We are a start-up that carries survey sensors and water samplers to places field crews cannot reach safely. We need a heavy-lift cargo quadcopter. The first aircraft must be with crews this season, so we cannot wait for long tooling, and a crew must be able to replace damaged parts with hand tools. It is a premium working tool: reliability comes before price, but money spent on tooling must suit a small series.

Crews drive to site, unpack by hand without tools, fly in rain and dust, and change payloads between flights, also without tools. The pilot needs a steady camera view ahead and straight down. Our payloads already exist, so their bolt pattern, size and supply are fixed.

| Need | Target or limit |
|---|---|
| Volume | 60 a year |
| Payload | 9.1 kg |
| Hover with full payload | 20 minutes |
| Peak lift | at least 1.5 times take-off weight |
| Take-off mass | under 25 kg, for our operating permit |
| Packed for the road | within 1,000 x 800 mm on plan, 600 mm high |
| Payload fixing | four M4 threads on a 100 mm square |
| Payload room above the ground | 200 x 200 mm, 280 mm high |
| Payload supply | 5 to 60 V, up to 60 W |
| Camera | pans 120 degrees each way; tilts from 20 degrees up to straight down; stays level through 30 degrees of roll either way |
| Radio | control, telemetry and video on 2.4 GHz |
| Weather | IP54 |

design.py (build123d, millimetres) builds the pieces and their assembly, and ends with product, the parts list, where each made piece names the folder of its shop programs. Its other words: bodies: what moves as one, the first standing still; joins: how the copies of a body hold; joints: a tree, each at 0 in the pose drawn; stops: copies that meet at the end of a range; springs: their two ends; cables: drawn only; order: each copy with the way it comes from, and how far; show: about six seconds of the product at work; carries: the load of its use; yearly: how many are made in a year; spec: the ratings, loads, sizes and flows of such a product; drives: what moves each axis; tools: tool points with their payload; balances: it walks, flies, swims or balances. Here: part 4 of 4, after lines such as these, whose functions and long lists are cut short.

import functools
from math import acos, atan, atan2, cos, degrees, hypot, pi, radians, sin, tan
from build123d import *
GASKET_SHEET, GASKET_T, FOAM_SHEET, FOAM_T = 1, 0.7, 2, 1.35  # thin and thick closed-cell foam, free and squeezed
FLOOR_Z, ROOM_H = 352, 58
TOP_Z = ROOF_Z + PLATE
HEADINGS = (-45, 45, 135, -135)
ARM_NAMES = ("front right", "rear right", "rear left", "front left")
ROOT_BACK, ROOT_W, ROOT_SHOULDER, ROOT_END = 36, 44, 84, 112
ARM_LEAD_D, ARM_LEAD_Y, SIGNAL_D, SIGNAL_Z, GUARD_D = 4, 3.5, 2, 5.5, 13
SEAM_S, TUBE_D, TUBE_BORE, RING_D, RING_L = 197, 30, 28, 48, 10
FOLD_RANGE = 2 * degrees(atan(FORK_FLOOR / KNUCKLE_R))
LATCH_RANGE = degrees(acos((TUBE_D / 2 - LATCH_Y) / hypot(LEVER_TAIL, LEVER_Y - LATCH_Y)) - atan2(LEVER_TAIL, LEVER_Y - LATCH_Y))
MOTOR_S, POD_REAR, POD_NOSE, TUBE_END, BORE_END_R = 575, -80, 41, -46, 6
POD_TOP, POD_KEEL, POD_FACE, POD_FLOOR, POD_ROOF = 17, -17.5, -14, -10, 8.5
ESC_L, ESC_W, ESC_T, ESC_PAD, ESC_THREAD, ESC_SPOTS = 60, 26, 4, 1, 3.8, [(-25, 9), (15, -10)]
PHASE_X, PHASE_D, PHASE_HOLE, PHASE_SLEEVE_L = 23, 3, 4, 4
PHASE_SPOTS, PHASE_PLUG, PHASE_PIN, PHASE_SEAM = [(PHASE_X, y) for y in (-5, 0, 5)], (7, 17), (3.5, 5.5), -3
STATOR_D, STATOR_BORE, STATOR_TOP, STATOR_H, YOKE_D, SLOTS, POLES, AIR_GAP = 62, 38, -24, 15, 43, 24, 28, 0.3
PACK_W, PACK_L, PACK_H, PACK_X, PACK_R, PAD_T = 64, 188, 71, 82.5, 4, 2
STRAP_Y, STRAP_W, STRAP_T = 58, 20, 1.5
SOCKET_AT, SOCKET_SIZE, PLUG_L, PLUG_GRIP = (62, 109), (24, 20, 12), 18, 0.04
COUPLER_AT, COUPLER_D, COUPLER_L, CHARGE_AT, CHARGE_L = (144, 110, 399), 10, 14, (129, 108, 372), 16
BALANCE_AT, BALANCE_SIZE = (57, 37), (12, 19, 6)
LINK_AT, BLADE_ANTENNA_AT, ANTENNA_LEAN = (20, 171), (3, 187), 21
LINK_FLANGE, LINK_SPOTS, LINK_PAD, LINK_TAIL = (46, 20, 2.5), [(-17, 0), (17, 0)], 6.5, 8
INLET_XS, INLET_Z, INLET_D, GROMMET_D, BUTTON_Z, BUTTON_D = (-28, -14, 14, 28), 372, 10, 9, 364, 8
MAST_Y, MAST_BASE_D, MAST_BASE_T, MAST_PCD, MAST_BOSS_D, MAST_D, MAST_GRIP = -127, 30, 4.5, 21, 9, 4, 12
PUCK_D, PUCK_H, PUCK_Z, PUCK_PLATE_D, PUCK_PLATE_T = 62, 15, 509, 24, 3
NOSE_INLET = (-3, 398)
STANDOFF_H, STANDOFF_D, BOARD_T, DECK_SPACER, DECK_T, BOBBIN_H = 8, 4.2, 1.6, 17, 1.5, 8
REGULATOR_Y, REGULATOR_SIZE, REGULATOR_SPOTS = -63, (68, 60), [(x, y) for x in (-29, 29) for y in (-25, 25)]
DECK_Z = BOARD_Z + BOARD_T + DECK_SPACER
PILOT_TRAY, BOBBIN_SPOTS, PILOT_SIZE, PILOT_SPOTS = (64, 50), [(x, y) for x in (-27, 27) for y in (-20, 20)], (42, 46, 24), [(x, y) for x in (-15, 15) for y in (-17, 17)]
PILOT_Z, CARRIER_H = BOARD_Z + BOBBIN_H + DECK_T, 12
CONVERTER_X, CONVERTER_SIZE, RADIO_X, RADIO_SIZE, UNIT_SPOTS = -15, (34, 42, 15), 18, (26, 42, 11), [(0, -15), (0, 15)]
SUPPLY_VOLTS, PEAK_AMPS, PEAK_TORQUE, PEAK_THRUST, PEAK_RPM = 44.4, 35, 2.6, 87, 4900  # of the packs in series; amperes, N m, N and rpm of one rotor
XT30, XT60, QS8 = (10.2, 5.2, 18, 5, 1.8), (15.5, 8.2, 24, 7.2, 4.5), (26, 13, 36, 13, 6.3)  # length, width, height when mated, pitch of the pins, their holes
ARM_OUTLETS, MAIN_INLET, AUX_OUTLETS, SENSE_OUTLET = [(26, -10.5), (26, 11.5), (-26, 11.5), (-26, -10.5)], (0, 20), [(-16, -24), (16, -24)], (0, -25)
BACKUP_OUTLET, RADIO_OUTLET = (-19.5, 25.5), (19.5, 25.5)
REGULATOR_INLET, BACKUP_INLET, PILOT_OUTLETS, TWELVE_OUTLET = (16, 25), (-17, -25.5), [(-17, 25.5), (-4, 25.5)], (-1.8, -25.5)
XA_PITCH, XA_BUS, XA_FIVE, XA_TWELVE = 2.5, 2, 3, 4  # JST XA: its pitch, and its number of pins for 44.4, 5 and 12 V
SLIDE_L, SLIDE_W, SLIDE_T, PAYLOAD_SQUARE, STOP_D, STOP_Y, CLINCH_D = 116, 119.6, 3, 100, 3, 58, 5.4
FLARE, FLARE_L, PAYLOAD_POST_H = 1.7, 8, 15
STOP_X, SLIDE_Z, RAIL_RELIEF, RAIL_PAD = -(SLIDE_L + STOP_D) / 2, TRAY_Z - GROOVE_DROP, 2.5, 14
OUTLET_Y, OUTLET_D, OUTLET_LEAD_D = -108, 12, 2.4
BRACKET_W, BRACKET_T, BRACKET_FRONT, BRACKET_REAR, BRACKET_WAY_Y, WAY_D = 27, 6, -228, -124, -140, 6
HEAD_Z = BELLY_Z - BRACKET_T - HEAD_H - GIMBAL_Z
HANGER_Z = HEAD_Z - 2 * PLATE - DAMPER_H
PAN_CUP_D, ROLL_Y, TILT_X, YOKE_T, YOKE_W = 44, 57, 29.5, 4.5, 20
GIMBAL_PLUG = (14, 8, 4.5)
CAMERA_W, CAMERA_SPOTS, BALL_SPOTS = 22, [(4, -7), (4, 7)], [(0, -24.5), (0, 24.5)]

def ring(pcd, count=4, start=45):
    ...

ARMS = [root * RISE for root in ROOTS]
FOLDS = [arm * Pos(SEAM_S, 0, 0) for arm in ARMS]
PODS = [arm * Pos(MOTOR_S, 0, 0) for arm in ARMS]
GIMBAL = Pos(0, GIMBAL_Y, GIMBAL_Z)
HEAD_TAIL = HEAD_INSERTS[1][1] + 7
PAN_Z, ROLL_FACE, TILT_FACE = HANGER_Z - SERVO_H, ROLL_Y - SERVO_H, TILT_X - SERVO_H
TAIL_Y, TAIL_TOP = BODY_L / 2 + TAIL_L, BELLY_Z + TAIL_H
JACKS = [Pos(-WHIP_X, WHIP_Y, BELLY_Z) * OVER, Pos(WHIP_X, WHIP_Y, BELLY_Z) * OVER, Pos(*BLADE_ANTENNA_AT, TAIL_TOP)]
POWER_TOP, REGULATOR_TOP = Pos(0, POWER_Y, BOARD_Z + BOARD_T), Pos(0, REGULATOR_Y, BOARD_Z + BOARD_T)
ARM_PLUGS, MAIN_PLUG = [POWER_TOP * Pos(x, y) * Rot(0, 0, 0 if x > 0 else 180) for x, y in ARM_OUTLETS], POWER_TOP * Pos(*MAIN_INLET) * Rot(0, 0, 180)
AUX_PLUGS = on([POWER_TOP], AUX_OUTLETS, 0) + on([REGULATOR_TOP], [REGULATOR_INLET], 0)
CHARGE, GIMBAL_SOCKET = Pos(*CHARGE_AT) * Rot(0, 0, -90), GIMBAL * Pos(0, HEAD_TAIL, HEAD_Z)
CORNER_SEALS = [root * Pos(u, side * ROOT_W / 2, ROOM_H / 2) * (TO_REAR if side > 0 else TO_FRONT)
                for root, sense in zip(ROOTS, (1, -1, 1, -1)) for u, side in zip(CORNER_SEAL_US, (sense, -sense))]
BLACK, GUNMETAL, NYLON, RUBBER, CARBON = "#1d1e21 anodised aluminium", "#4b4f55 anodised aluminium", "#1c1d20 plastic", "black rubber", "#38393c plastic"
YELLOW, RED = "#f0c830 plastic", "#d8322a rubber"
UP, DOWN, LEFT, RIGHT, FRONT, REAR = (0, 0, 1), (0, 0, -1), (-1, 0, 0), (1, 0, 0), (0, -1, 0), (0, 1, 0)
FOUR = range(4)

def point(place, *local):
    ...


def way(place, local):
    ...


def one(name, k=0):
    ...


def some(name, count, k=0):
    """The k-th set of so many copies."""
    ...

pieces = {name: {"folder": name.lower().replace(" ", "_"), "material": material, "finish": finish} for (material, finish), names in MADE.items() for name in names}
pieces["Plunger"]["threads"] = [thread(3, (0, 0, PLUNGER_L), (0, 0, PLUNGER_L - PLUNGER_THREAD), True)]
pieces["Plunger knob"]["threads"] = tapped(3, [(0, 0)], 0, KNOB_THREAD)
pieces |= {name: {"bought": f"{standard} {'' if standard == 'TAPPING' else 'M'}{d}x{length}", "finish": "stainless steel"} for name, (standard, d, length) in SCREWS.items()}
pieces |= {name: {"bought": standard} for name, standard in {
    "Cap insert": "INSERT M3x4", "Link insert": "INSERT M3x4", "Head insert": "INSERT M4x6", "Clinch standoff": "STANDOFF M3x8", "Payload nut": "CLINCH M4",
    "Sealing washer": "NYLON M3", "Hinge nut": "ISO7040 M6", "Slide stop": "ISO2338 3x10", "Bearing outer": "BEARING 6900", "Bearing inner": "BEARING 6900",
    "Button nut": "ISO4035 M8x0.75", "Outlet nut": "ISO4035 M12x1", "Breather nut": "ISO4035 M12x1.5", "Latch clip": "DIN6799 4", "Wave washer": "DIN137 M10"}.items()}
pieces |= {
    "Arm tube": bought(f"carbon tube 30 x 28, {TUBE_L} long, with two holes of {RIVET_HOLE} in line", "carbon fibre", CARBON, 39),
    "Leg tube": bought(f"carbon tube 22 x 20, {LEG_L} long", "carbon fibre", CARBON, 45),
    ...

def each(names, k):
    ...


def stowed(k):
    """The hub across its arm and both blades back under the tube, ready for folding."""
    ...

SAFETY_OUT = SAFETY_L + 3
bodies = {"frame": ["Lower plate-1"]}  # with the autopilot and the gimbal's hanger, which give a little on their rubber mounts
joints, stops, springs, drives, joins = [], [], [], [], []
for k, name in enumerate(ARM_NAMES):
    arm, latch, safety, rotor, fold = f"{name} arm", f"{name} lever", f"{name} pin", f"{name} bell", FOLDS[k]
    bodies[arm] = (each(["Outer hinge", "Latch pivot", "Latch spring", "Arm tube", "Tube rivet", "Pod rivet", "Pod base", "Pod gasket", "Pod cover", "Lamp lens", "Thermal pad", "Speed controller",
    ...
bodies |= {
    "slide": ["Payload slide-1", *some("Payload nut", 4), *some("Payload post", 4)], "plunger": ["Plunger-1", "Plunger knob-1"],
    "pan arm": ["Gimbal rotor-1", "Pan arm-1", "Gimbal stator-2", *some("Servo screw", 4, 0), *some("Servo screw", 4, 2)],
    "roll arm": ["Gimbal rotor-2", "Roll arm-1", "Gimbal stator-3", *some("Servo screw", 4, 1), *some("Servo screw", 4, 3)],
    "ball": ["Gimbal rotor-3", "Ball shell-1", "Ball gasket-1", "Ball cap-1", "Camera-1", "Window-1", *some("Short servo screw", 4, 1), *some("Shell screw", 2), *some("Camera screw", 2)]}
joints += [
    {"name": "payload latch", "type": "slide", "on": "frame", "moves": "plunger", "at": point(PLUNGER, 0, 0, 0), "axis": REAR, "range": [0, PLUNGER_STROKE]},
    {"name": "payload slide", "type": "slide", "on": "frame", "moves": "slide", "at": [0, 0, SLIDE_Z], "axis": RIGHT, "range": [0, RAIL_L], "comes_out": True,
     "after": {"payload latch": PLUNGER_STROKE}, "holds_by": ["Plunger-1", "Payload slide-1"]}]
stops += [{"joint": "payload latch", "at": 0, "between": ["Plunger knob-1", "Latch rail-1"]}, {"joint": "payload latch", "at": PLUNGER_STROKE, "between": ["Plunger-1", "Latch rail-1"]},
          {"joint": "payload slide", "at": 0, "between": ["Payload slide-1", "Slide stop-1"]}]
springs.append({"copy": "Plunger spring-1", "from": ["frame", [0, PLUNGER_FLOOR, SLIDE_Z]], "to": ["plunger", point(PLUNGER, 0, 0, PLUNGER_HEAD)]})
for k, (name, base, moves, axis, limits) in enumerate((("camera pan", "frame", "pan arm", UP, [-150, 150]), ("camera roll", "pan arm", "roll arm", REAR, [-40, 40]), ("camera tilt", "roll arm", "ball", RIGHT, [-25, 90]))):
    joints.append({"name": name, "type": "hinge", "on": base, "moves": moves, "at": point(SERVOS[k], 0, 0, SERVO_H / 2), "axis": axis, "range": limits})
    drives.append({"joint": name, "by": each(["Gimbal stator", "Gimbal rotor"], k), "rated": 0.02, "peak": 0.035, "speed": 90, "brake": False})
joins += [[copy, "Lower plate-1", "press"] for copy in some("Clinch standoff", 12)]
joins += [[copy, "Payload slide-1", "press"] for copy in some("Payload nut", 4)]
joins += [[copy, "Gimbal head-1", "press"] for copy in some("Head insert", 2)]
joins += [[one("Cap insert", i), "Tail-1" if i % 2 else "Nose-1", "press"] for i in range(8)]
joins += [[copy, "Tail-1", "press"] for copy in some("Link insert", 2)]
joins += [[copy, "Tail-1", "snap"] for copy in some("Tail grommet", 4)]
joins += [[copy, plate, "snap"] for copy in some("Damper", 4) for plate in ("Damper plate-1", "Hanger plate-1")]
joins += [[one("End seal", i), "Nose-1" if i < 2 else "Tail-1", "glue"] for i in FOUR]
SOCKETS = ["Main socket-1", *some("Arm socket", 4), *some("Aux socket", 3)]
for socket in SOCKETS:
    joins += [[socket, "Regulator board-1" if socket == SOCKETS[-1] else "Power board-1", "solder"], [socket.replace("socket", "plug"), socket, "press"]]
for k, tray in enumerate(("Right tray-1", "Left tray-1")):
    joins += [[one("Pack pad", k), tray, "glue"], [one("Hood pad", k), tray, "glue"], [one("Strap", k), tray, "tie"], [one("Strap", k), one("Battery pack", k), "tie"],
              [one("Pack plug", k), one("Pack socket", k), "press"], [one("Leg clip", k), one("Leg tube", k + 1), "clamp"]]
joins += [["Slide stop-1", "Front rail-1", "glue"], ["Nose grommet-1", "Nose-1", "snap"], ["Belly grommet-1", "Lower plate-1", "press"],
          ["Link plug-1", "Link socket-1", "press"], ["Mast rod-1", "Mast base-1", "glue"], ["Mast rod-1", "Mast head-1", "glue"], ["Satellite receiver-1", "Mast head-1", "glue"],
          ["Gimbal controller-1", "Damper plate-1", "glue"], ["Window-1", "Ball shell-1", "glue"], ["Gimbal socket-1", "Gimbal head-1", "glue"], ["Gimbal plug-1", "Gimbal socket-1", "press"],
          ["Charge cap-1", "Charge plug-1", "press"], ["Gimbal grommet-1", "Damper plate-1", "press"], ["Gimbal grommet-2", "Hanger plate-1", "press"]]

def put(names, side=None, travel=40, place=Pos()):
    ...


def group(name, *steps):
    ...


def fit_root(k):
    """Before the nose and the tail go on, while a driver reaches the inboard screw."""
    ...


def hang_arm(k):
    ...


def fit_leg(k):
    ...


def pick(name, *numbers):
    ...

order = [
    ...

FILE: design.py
    group("tail", put("Tail-1"), put(pick("Cap insert", 2, 4), DOWN, 8), put(pick("Cap insert", 6, 8), UP, 8), put([*some("Tail grommet", 4), "Arming button-1"], REAR, 25),
          put("Button nut-1", FRONT, 50), put("Breather-1", DOWN, 15), {"put": ["Breather nut-1"], "path": [[0, 0, 12], [0, -45, 0]]},
          {"put": ["Antenna jack-3"], "path": [[0, 0, -15], [0, -45, 0]]}, put(["Jack nut-3", *some("Link insert", 2)], UP, 10),
          put("Link gasket-1", UP, 10), put("Link socket-1", UP, 25), put(some("Link screw", 2), UP, 15), put("End seal-3", DOWN, 5), put("End seal-4", UP, 5)),
    group("roof", put("Upper plate-1"), put(some("Pack socket", 2), UP, 15), put(some("Socket screw", 4), DOWN, 15)),
    group("cover", put("Top cover-1"), put("Mast base-1", UP, 15), put(some("Mast screw", 4), DOWN, 15), put("Mast rod-1", UP, 20), put("Mast head-1", UP, 20), put("Satellite receiver-1", UP, 15)),
    group("front rail", put("Front rail-1"), put("Slide stop-1", DOWN, 15)),
    group("latch rail", put("Latch rail-1"), put("Plunger spring-1", FRONT), put("Plunger-1", FRONT, 45), put("Plunger knob-1", REAR, 15)),
    group("slide", put("Payload slide-1"), put(some("Payload nut", 4), UP, 10), put(some("Payload post", 4), DOWN, 10)),
    group("ball cap", put("Ball cap-1"), put("Camera-1", RIGHT), put(some("Camera screw", 2), LEFT, 30)),
    group("ball", put("Ball shell-1"), put("Window-1", FRONT, 10), put(each(["Gimbal stator", "Gimbal rotor"], 2), RIGHT, 20), put(some("Short servo screw", 4, 1), LEFT, 45),
          put("Ball gasket-1", LEFT, 10), put("@ball cap", LEFT), put(some("Shell screw", 2), LEFT, 25)),
    group("roll arm", put("Roll arm-1"), put(each(["Gimbal stator", "Gimbal rotor"], 1), REAR, 20), put(some("Servo screw", 4, 1), FRONT, 15), put("@ball", LEFT, 60), put(some("Servo screw", 4, 3), RIGHT, 15)),
    group("pan arm", put("Pan arm-1"), put(each(["Gimbal stator", "Gimbal rotor"], 0), UP, 20), put(some("Servo screw", 4, 0), DOWN, 15), put("Hanger plate-1", UP, 15),
          put([*some("Short servo screw", 4, 0), "Stop screw-1", "Gimbal grommet-2"], UP, 15), put("@roll arm", FRONT, 80), put(some("Servo screw", 4, 2), REAR, 15)),
    group("gimbal head", put("Gimbal head-1"), put(some("Head insert", 2), UP, 10), put("Gimbal socket-1", DOWN, 10)),
    group("gimbal", put("Damper plate-1"), put("Gimbal grommet-1", DOWN, 10), put("Gimbal controller-1", UP, 15), put("@gimbal head", UP, 15), put(some("Plate screw", 4), DOWN, 15),
          put(some("Damper", 4), DOWN, 20), put("@pan arm", DOWN, 15)),
    put("Lower plate-1"), put(some("Clinch standoff", 12), DOWN, 15),
    put(some("Root block", 4), UP, 20), *[put(one("Corner seal", i), UP, 5, seal) for i, seal in enumerate(CORNER_SEALS)], put(some("Leg socket", 4), DOWN, 30), put(some("Foot screw", 16), DOWN, 25),
    put("Gimbal bracket-1", DOWN, 15), put([*some("Bracket screw", 4), "Belly grommet-1"], UP, 15),
    put("Payload outlet-1", DOWN, 20), put("Outlet nut-1", UP, 15), put(some("Antenna jack", 2), UP, 15), put(some("Jack nut", 2), DOWN, 10),
    put("Right tray-1", RIGHT, 30), put("Left tray-1", LEFT, 30), put(some("Standoff", 4), UP, 15), put(some("Standoff screw", 4), DOWN, 15),
    put("@slide", DOWN, 15), put("@front rail", FRONT, 15), put("@latch rail", REAR, 15), put(some("Rail screw", 4), UP, 20),
    put(["@power board"], UP, 70), put(["@regulator board"], UP, 70), put([*some("Board screw", 4), *some("Deck spacer", 4), *some("Rubber mount", 4)], UP, 20),
    put("@deck", UP, 50), put("@pilot", UP, 50), put(some("Board screw", 4, 1) + some("Board screw", 4, 2), UP, 15),
    *[step for k in FOUR for step in fit_root(k)],
    put(some("Side wall", 2), UP, 15), put("@nose", FRONT, 20), put("@tail", REAR, 20), put(some("Cap screw", 4), DOWN, 5),
    put("@roof", UP, 20), put(some("Roof screw", 8), UP, 15),
    *[step for k in FOUR for step in fit_leg(k)],
    put("@gimbal", DOWN, 15), put(some("Head screw", 2), UP, 15), {"put": ["Gimbal plug-1"], "path": [[0, 6, 0], [0, 0, -25]]},
    *[step for k in FOUR for step in hang_arm(k)],
    put([socket.replace("socket", "plug") for socket in SOCKETS], UP, 55),  # through the service windows
    put("Cover gasket-1", UP, 15), put("@cover", UP, 15), put(some("Sealing washer", 12), UP, 5), put(some("Cover screw", 12), UP, 20),
    put(some("Whip antenna", 2), DOWN, 15), put("Blade antenna-1", UP, 15),
    put(["Pack pad-1", "Hood pad-1"], RIGHT, 70), put(["Pack pad-2", "Hood pad-2"], LEFT, 70), put("Battery pack-1", RIGHT, 70), put("Battery pack-2", LEFT, 70), {"put": some("Strap", 2), "in_place": "tied"},
    put("Pack plug-1", RIGHT, 15), put("Pack plug-2", LEFT, 15), put(["Lead coupler-1", "Charge plug-1"], RIGHT, 15), put("Charge cap-1", DOWN, 10), put(["Balance plug-1", "Link plug-1"], UP, 15)]

# ---------------------------------------------------------------- cables, mostly
# Rails
#   44.4 V, 66 A in hover with the full payload, 140 A peak: two 6S packs in series through the link plug, which cuts every drive when pulled; 8 AWG to the power board.
#   5 V 2 A, regulator board, behind a 1 A fuse: the autopilot's main input.   12 V 2.2 A, regulator board, behind a 1.5 A fuse: the gimbal alone, 2 A at most.
#   5 V 2 A, regulator board, with its own 1 A fuse, plug and lead from the power board, and a diode from the main inlet: the autopilot's backup input.
#   5 to 60 V 60 W, 12 A at most, payload converter: a 1.5 mm2 pair to the belly socket, with one pin to each pole, and a two-core lead to the pins for the payload's code.
#   Each voltage has its own small plug (JST XA): two pins for 44.4 V, three for 5 V, four for 12 V. On each, pin 1 is minus and pin 2 is plus.
# Loads
#   Each rotor motor, 35 A peak: three phase leads and a plug from the 60 A controller in its pod; that takes a 12 AWG pair from a 50 A fuse on the power board and a signal lead from the autopilot.
#   Gimbal motors with their encoders, and the camera: a lead each from the gimbal controller, through the hollow shafts. The camera's video lead goes on through the gimbal's plug to the radio.
#   Radio: 44.4 V from its own 1 A fuse on the power board.
#   Satellite receiver and compass, current and voltage sensor, arming button, radio: a lead each to the autopilot. Antennas: coaxial leads from the radio.
def lead(d, finish, *runs, ease=0):
    """A cable through runs of (body, place, corner points); each corner is rounded to over three diameters, and over the share ease of its shorter leg."""
    corners = [(body, (place * Pos(*spot)).position) for body, place, spots in runs for spot in spots]
    spans = [b[1] - a[1] for a, b in zip(corners, corners[1:])]
    legs = [span.normalized() for span in spans]
    through = [(*corners[0], legs[0])]
    for (body, corner), before, after, *beside in zip(corners[1:], legs, legs[1:], spans, spans[1:]):
        reach = max(3.15 * d * tan(radians(before.get_angle(after)) / 2), ease * min(span.length for span in beside))
        through += [(body, corner - before * reach, before), (body, corner + after * reach, after)] if reach > 0.5 else [(body, corner, (before + after).normalized())]
    through.append((*corners[-1], legs[-1]))
    return {"d": d, "finish": finish, "through": [[body, [round(v, 2) for v in at], [round(v, 4) for v in along]] for body, at, along in through]}


def fixed(*spots):
    return "frame", Pos(), spots


def pin(plug, size, side):
    """Where a lead leaves a board plug."""
    return point(plug, side * size[3] / 2, 0, size[2])


def raised(spot, z):
    return spot[0], spot[1], z


def pilot_port(x, side):
    return x, side * (PILOT_SIZE[1] / 2 - 3), PILOT_Z + CARRIER_H


def small_port(board, spot, pins=1, number=1):
    """Where a lead leaves a small plug, whose pins count toward +x."""
    return point(board, spot[0] + (number - (pins + 1) / 2) * XA_PITCH, spot[1], 6)


cables = []
for k, name in enumerate(ARM_NAMES):
    arm, side, end = f"{name} arm", (1 if abs(HEADINGS[k]) < 90 else -1), (1 if HEADINGS[k] > 0 else -1)
    plus = -ARM_LEAD_Y * end * side
    starts = [(ARM_LEAD_D, RED, pin(ARM_PLUGS[k], XT60, 1), plus, 0), (ARM_LEAD_D, RUBBER, pin(ARM_PLUGS[k], XT60, -1), -plus, 0), (SIGNAL_D, "white rubber", pilot_port(13 * side, end), 0, SIGNAL_Z)]
    for d, finish, start, y, z in starts:
        top = 400 if end < 0 or d > 2 else 392
        along = [(start[0], end * 72, top)] if end < 0 or d == 2 else []
        slack = [(SEAM_S + 108 + 14.5 * i, *spot) for i, spot in enumerate((ring(21, 4, degrees(atan2(z, y))) * 4)[:13])]  # three loose turns in the tube pay out 42 mm as the arm folds
        cables.append(lead(d, finish, fixed(start, raised(start, top), *along), ("frame", ARMS[k], [(52, y, z + 6), (ROOT_SHOULDER - 6, y, z), (SEAM_S - 25, y, z)]),
                           (arm, ARMS[k], [(SEAM_S + 25, y, z), (SEAM_S + 92, y, z), *slack]), (arm, PODS[k], [(POD_REAR, 2 * y, 5), (-ESC_L / 2, 2 * y, 5)])))
    # A springy nylon conduit round the three leads is bonded in the inner hinge and slides in the outer one, so no loop can stay in the seam
    cables.append(lead(GUARD_D, NYLON, ("frame", FOLDS[k], [(-50, 0, 0), (-25, 0, 0)]), (arm, FOLDS[k], [(25, 0, 0), (85, 0, 0)])))
    cables += [lead(PHASE_D, RUBBER, (arm, PODS[k], [(x, y, POD_FACE), (x, y, STATOR_TOP + 4.5)])) for x, y in PHASE_SPOTS]

MAIN_D, PLUG_X, PLUG_Z, PLUG_BACK = 6.3, SOCKET_AT[0] + SOCKET_SIZE[0] / 2 + PLUG_L, TOP_Z + SOCKET_SIZE[2] / 2, SOCKET_AT[1] + SOCKET_SIZE[1] / 2
cables += [
    lead(MAIN_D, RED, fixed((PLUG_X, 105, PLUG_Z), (102, 105, PLUG_Z), (114.5, 107, 433), raised(COUPLER_AT, 433), raised(COUPLER_AT, COUPLER_AT[2] + COUPLER_L))),
    lead(MAIN_D, RUBBER, fixed(COUPLER_AT, raised(COUPLER_AT, 384), (146, 156, 366), (104, 146, 384), (104, PACK_L / 2, 384))),
    lead(MAIN_D, RUBBER, fixed((PLUG_X, 113, PLUG_Z), (116, 113, PLUG_Z), (121, 141, 376), (94, 121, 366), (94, PACK_L / 2, 366))),
    lead(MAIN_D, RED, fixed((-PLUG_X, 105, PLUG_Z), (-118, 105, PLUG_Z), (-123, 138, 383), (-104, 117, 367), (-104, PACK_L / 2, 367))),
    lead(MAIN_D, RUBBER, fixed((-PLUG_X, 113, PLUG_Z), (-114, 113, PLUG_Z), (-116, 146, 378), (-92, 122, 367), (-92, PACK_L / 2, 367)))]
for finish, side, x in ((RED, -1, 111), (RUBBER, 1, 107)):
    end = (CHARGE_AT[0], CHARGE_AT[1] + side * XT60[3] / 2, CHARGE_AT[2] + CHARGE_L)
    cables.append(lead(2.5, finish, fixed((x, PACK_L / 2, 400), (x, end[1], 400), raised(end, 400), end)))
for x, end in ((-PACK_X, STRAP_Y - STRAP_W / 2), (PACK_X, BALANCE_AT[1] - BALANCE_SIZE[1] / 2)):  # the balance lead that lies along each pack
    cables.append(lead(2.5, RUBBER, fixed(*[(x + across, y, FLOOR_Z + PACK_H + 1.25) for across, y in ((-23, end), (-22, -24), (-8, -58), (14, -76))]), ease=0.48))
for finish, x, inlet, rise, back in ((RED, -68, -28, 432, 228), (RUBBER, -57, 14, 421, 240), (RED, 57, 28, 419, 230), (RUBBER, 68, -14, 422, 248)):
    outside = [(x, PLUG_BACK, PLUG_Z), (x, PLUG_BACK + 8, PLUG_Z), (0.85 * x, 150, rise), (0.8 * x, back - 17, 406), (inlet, back, INLET_Z)]
    if inlet > 0:
        inside = [(inlet, LINK_AT[1], INLET_Z), (inlet, LINK_AT[1], TAIL_TOP + FOAM_T - LINK_TAIL)]
    else:
        end = point(MAIN_PLUG, (1 if finish == RED else -1) * QS8[3] / 2, -QS8[1] / 2, QS8[2] - 6)
        inside = [(inlet, 172, INLET_Z), (0.85 * end[0], 130, end[2]), end]
    cables.append(lead(MAIN_D, finish, fixed(*outside, *inside)))

UNIT_Z, UNIT_FRONT = DECK_Z + DECK_T, REGULATOR_Y - RADIO_SIZE[1] / 2
RADIO_TOP = UNIT_Z + RADIO_SIZE[2]


def arch(d, finish, start, end, top):
    return lead(d, finish, fixed(start, raised(start, top), raised(end, top), end))


def to_gimbal(x, lane, z):
    """Down through the belly, in the front (-1) or rear (1) lane, to the gimbal's plug."""
    y, end = BRACKET_WAY_Y + 0.75 * lane, point(GIMBAL_SOCKET, x, 1.5 * GIMBAL_PLUG[1], GIMBAL_PLUG[2] / 2 - 0.75 * lane)
    return [(x, -112, z), (x, y, z), (x, y, end[2]), end]


for side, number, finish in ((1, 2, RED), (-1, 1, RUBBER)):
    gimbal, radio = small_port(REGULATOR_TOP, TWELVE_OUTLET, XA_TWELVE, number), small_port(POWER_TOP, RADIO_OUTLET, XA_BUS, number)
    cables += [arch(1.6, finish, pin(AUX_PLUGS[1], XT30, side), pin(AUX_PLUGS[2], XT30, side), 395),
               arch(1.6, finish, pin(AUX_PLUGS[0], XT30, side), (CONVERTER_X + 2 * side, REGULATOR_Y + 18, UNIT_Z + CONVERTER_SIZE[2]), 399.5),
               lead(OUTLET_LEAD_D, finish, fixed((CONVERTER_X + 2 * side, UNIT_FRONT, 385), (CONVERTER_X + 2 * side, -96, 385), (2 * side, OUTLET_Y, 385), (2 * side, OUTLET_Y, FLOOR_Z + 12))),
               *[arch(1.3, finish, small_port(REGULATOR_TOP, spot, XA_FIVE, number), pilot_port(x + side, -1), 387) for spot, x in zip(PILOT_OUTLETS, (-17, -6))],
               arch(1.3, finish, small_port(POWER_TOP, BACKUP_OUTLET, XA_BUS, number), small_port(REGULATOR_TOP, BACKUP_INLET, XA_BUS, number), 404),
               arch(1.3, finish, radio, (radio[0], REGULATOR_Y + 12, RADIO_TOP), 405),
               lead(1.3, finish, fixed(gimbal, raised(gimbal, 376), (gimbal[0] - 2, OUTLET_Y, 376), *to_gimbal(0.75 * side, 1, 376)[1:]))]
cables += [
    arch(1.6, RUBBER, small_port(POWER_TOP, SENSE_OUTLET), pilot_port(4, 1), 387),
    arch(1.6, RUBBER, pilot_port(8, -1), (8, REGULATOR_Y + 17, RADIO_TOP), 396),
    lead(1.3, "white rubber", fixed((-2, UNIT_FRONT, 385), (-2, -96, 385), (1.6, OUTLET_Y + 2.8, 385), (1.6, OUTLET_Y + 2.8, FLOOR_Z + 12))),  # the payload's code
    lead(1.4, "white rubber", fixed(pilot_port(2, -1), raised(pilot_port(2, -1), 397), *to_gimbal(-0.75, -1, 397))),
    lead(1.4, "blue rubber", fixed((RADIO_X, UNIT_FRONT, 384), (RADIO_X, -94, 384), *to_gimbal(0.75, -1, 384))),
    lead(1.6, RUBBER, fixed(pilot_port(0, 1), raised(pilot_port(0, 1), 397.5), (0, 122, 397.5), (0, 150, BUTTON_Z), (0, TAIL_Y - 14, BUTTON_Z))),
    lead(3, RUBBER, fixed(pilot_port(NOSE_INLET[0] + 1, -1), raised(pilot_port(NOSE_INLET[0] + 1, -1), 402), (NOSE_INLET[0], -100, 402), (NOSE_INLET[0], -140, NOSE_INLET[1]), (NOSE_INLET[0], -176, NOSE_INLET[1]),
                          (3, -172, 422), (12, -148, 430), (22, -130, 462), (19, MAST_Y, 495), (19, MAST_Y, PUCK_Z)), ease=0.4)]
for k, (x, z, jack) in enumerate(zip((12, 18, 24), (403.5, 401.5, 399.5), JACKS)):
    start, end = (x, REGULATOR_Y + 6, RADIO_TOP), point(jack, 0, 0, -9)
    last = [raised(end, z)] if k < 2 else [(0, 155, 382), raised(end, 382)]
    cables.append(lead(1.4, "#b08050 plastic", fixed(start, raised(start, z), (0, 30, z), (0, 128, z), *last, end)))

PAN_WAY, ROLL_WAY, TILT_WAY = PAN_Z - YOKE_T - 4, ROLL_Y + YOKE_T + 3, TILT_X + YOKE_T + 2
for side, finish in ((0.4, RED), (-0.4, RUBBER)):
    cables.append(lead(0.7, finish, ("frame", GIMBAL, [(3.2, side, HEAD_Z), (3.2, side, HANGER_Z)])))
    for k, (x, z) in enumerate(((-1.2, 3.8), (0, 0.8), (1.2, -0.8))):
        z += side
        runs = [("frame", GIMBAL, [(x, side, HEAD_Z), (x, side, HANGER_Z - 2)]),
                ("pan arm", GIMBAL, [(x, side, PAN_WAY + side), (x, 36, PAN_WAY + side), (x, 46, PAN_WAY - 8 + side), (x, ROLL_WAY - side, PAN_WAY - 8 + side), (x, ROLL_WAY - side, z), (x, ROLL_Y, z)])]
        if k:
            y, groove = (3.8, 0)[k - 1], ROLL_FACE - YOKE_T + 1.2
            runs.append(("roll arm", GIMBAL, [(x, groove, z), (27, groove, z), (TILT_WAY, 30, z), (TILT_WAY, y, z), (TILT_X, y, z)]))
        if k == 2:
            runs.append(("ball", GIMBAL, [(CAMERA_W / 2, 0, z)]))
        cables.append(lead(0.7, finish, *runs))
SOCKET_BACK, VIDEO_X, VIDEO_Y, VIDEO_GROOVE = HEAD_TAIL - GIMBAL_PLUG[1] / 2, -1.2, 1.3, ROLL_FACE - YOKE_T + 0.4
cables += [
    lead(2, RUBBER, ("frame", GIMBAL, [(1.2, SOCKET_BACK, HEAD_Z + 2), (1.2, 20, HEAD_Z + 2), (5, 12, HEAD_Z + 2)])),
    lead(0.7, "blue rubber", ("frame", GIMBAL, [(VIDEO_X, SOCKET_BACK, HEAD_Z + 2.5), (VIDEO_X, VIDEO_Y, HEAD_Z + 2.5), (VIDEO_X, VIDEO_Y, HANGER_Z - 2)]),
         ("pan arm", GIMBAL, [(VIDEO_X, y, z) for y, z in ((VIDEO_Y, PAN_WAY + VIDEO_Y), (36, PAN_WAY + VIDEO_Y), (46, PAN_WAY - 8 + VIDEO_Y), (ROLL_WAY + VIDEO_Y, PAN_WAY - 8 + VIDEO_Y), (ROLL_WAY + VIDEO_Y, 0), (ROLL_Y, 0))]),
         ("roll arm", GIMBAL, [(VIDEO_X, VIDEO_GROOVE, 0), (26.5, VIDEO_GROOVE, 0), (TILT_WAY - 0.8, 30, 0), (TILT_WAY - 0.8, -1, 0), (TILT_X, -1, 0)]), ("ball", GIMBAL, [(CAMERA_W / 2, -1, 0)]))]


def rotors_at(angle):
    return {f"{name} rotor": angle for name in ARM_NAMES}


product = {
    "name": "Heavy-lift cargo quadcopter",
    "yearly": 60,
    "pieces": pieces, "bodies": bodies, "joins": joins, "joints": joints, "stops": stops, "springs": springs, "drives": drives, "cables": cables, "order": order,
    "tools": [{"on": "Payload slide-1", "at": [0, 0, SLIDE_Z - SLIDE_T / 2 - PAYLOAD_POST_H], "payload_kg": 9.1}],
    "carries": [{"on": ["Payload slide-1"], "newtons": 89}],
    "balances": True,
    "show": [
        {"move": {"front right safety": SAFETY_OUT} | stowed(0), "seconds": 0.5},
        {"move": {"front right latch": LATCH_RANGE}, "seconds": 0.2},
        {"move": {"front right fold": FOLD_RANGE}, "seconds": 0.8},
        {"move": {"front right fold": 0}, "seconds": 0.8},
        {"move": {"front right latch": 0}, "seconds": 0.2},
        {"move": {"front right safety": 0} | dict.fromkeys(stowed(0), 0), "seconds": 0.5},
        {"move": rotors_at(720) | {"camera pan": 80, "camera tilt": 45}, "seconds": 1.2, "steady": True},
        {"move": rotors_at(2160) | {"camera pan": -80, "camera roll": 20, "camera tilt": 85}, "seconds": 1.2, "steady": True},
        {"move": rotors_at(3600) | {"camera pan": 0, "camera roll": 0, "camera tilt": 0}, "seconds": 1.2, "steady": True}],
    "spec": {"grams": 12100, "volts": SUPPLY_VOLTS, "watts": 2950, "ip": 54, "run_hours": 0.34,
             "loads": [{"on": "Motor base-1", "newtons": PEAK_THRUST, "way": way(PODS[0], UP)}, {"joint": "front right rotor", "newton_metres": PEAK_TORQUE}]}}
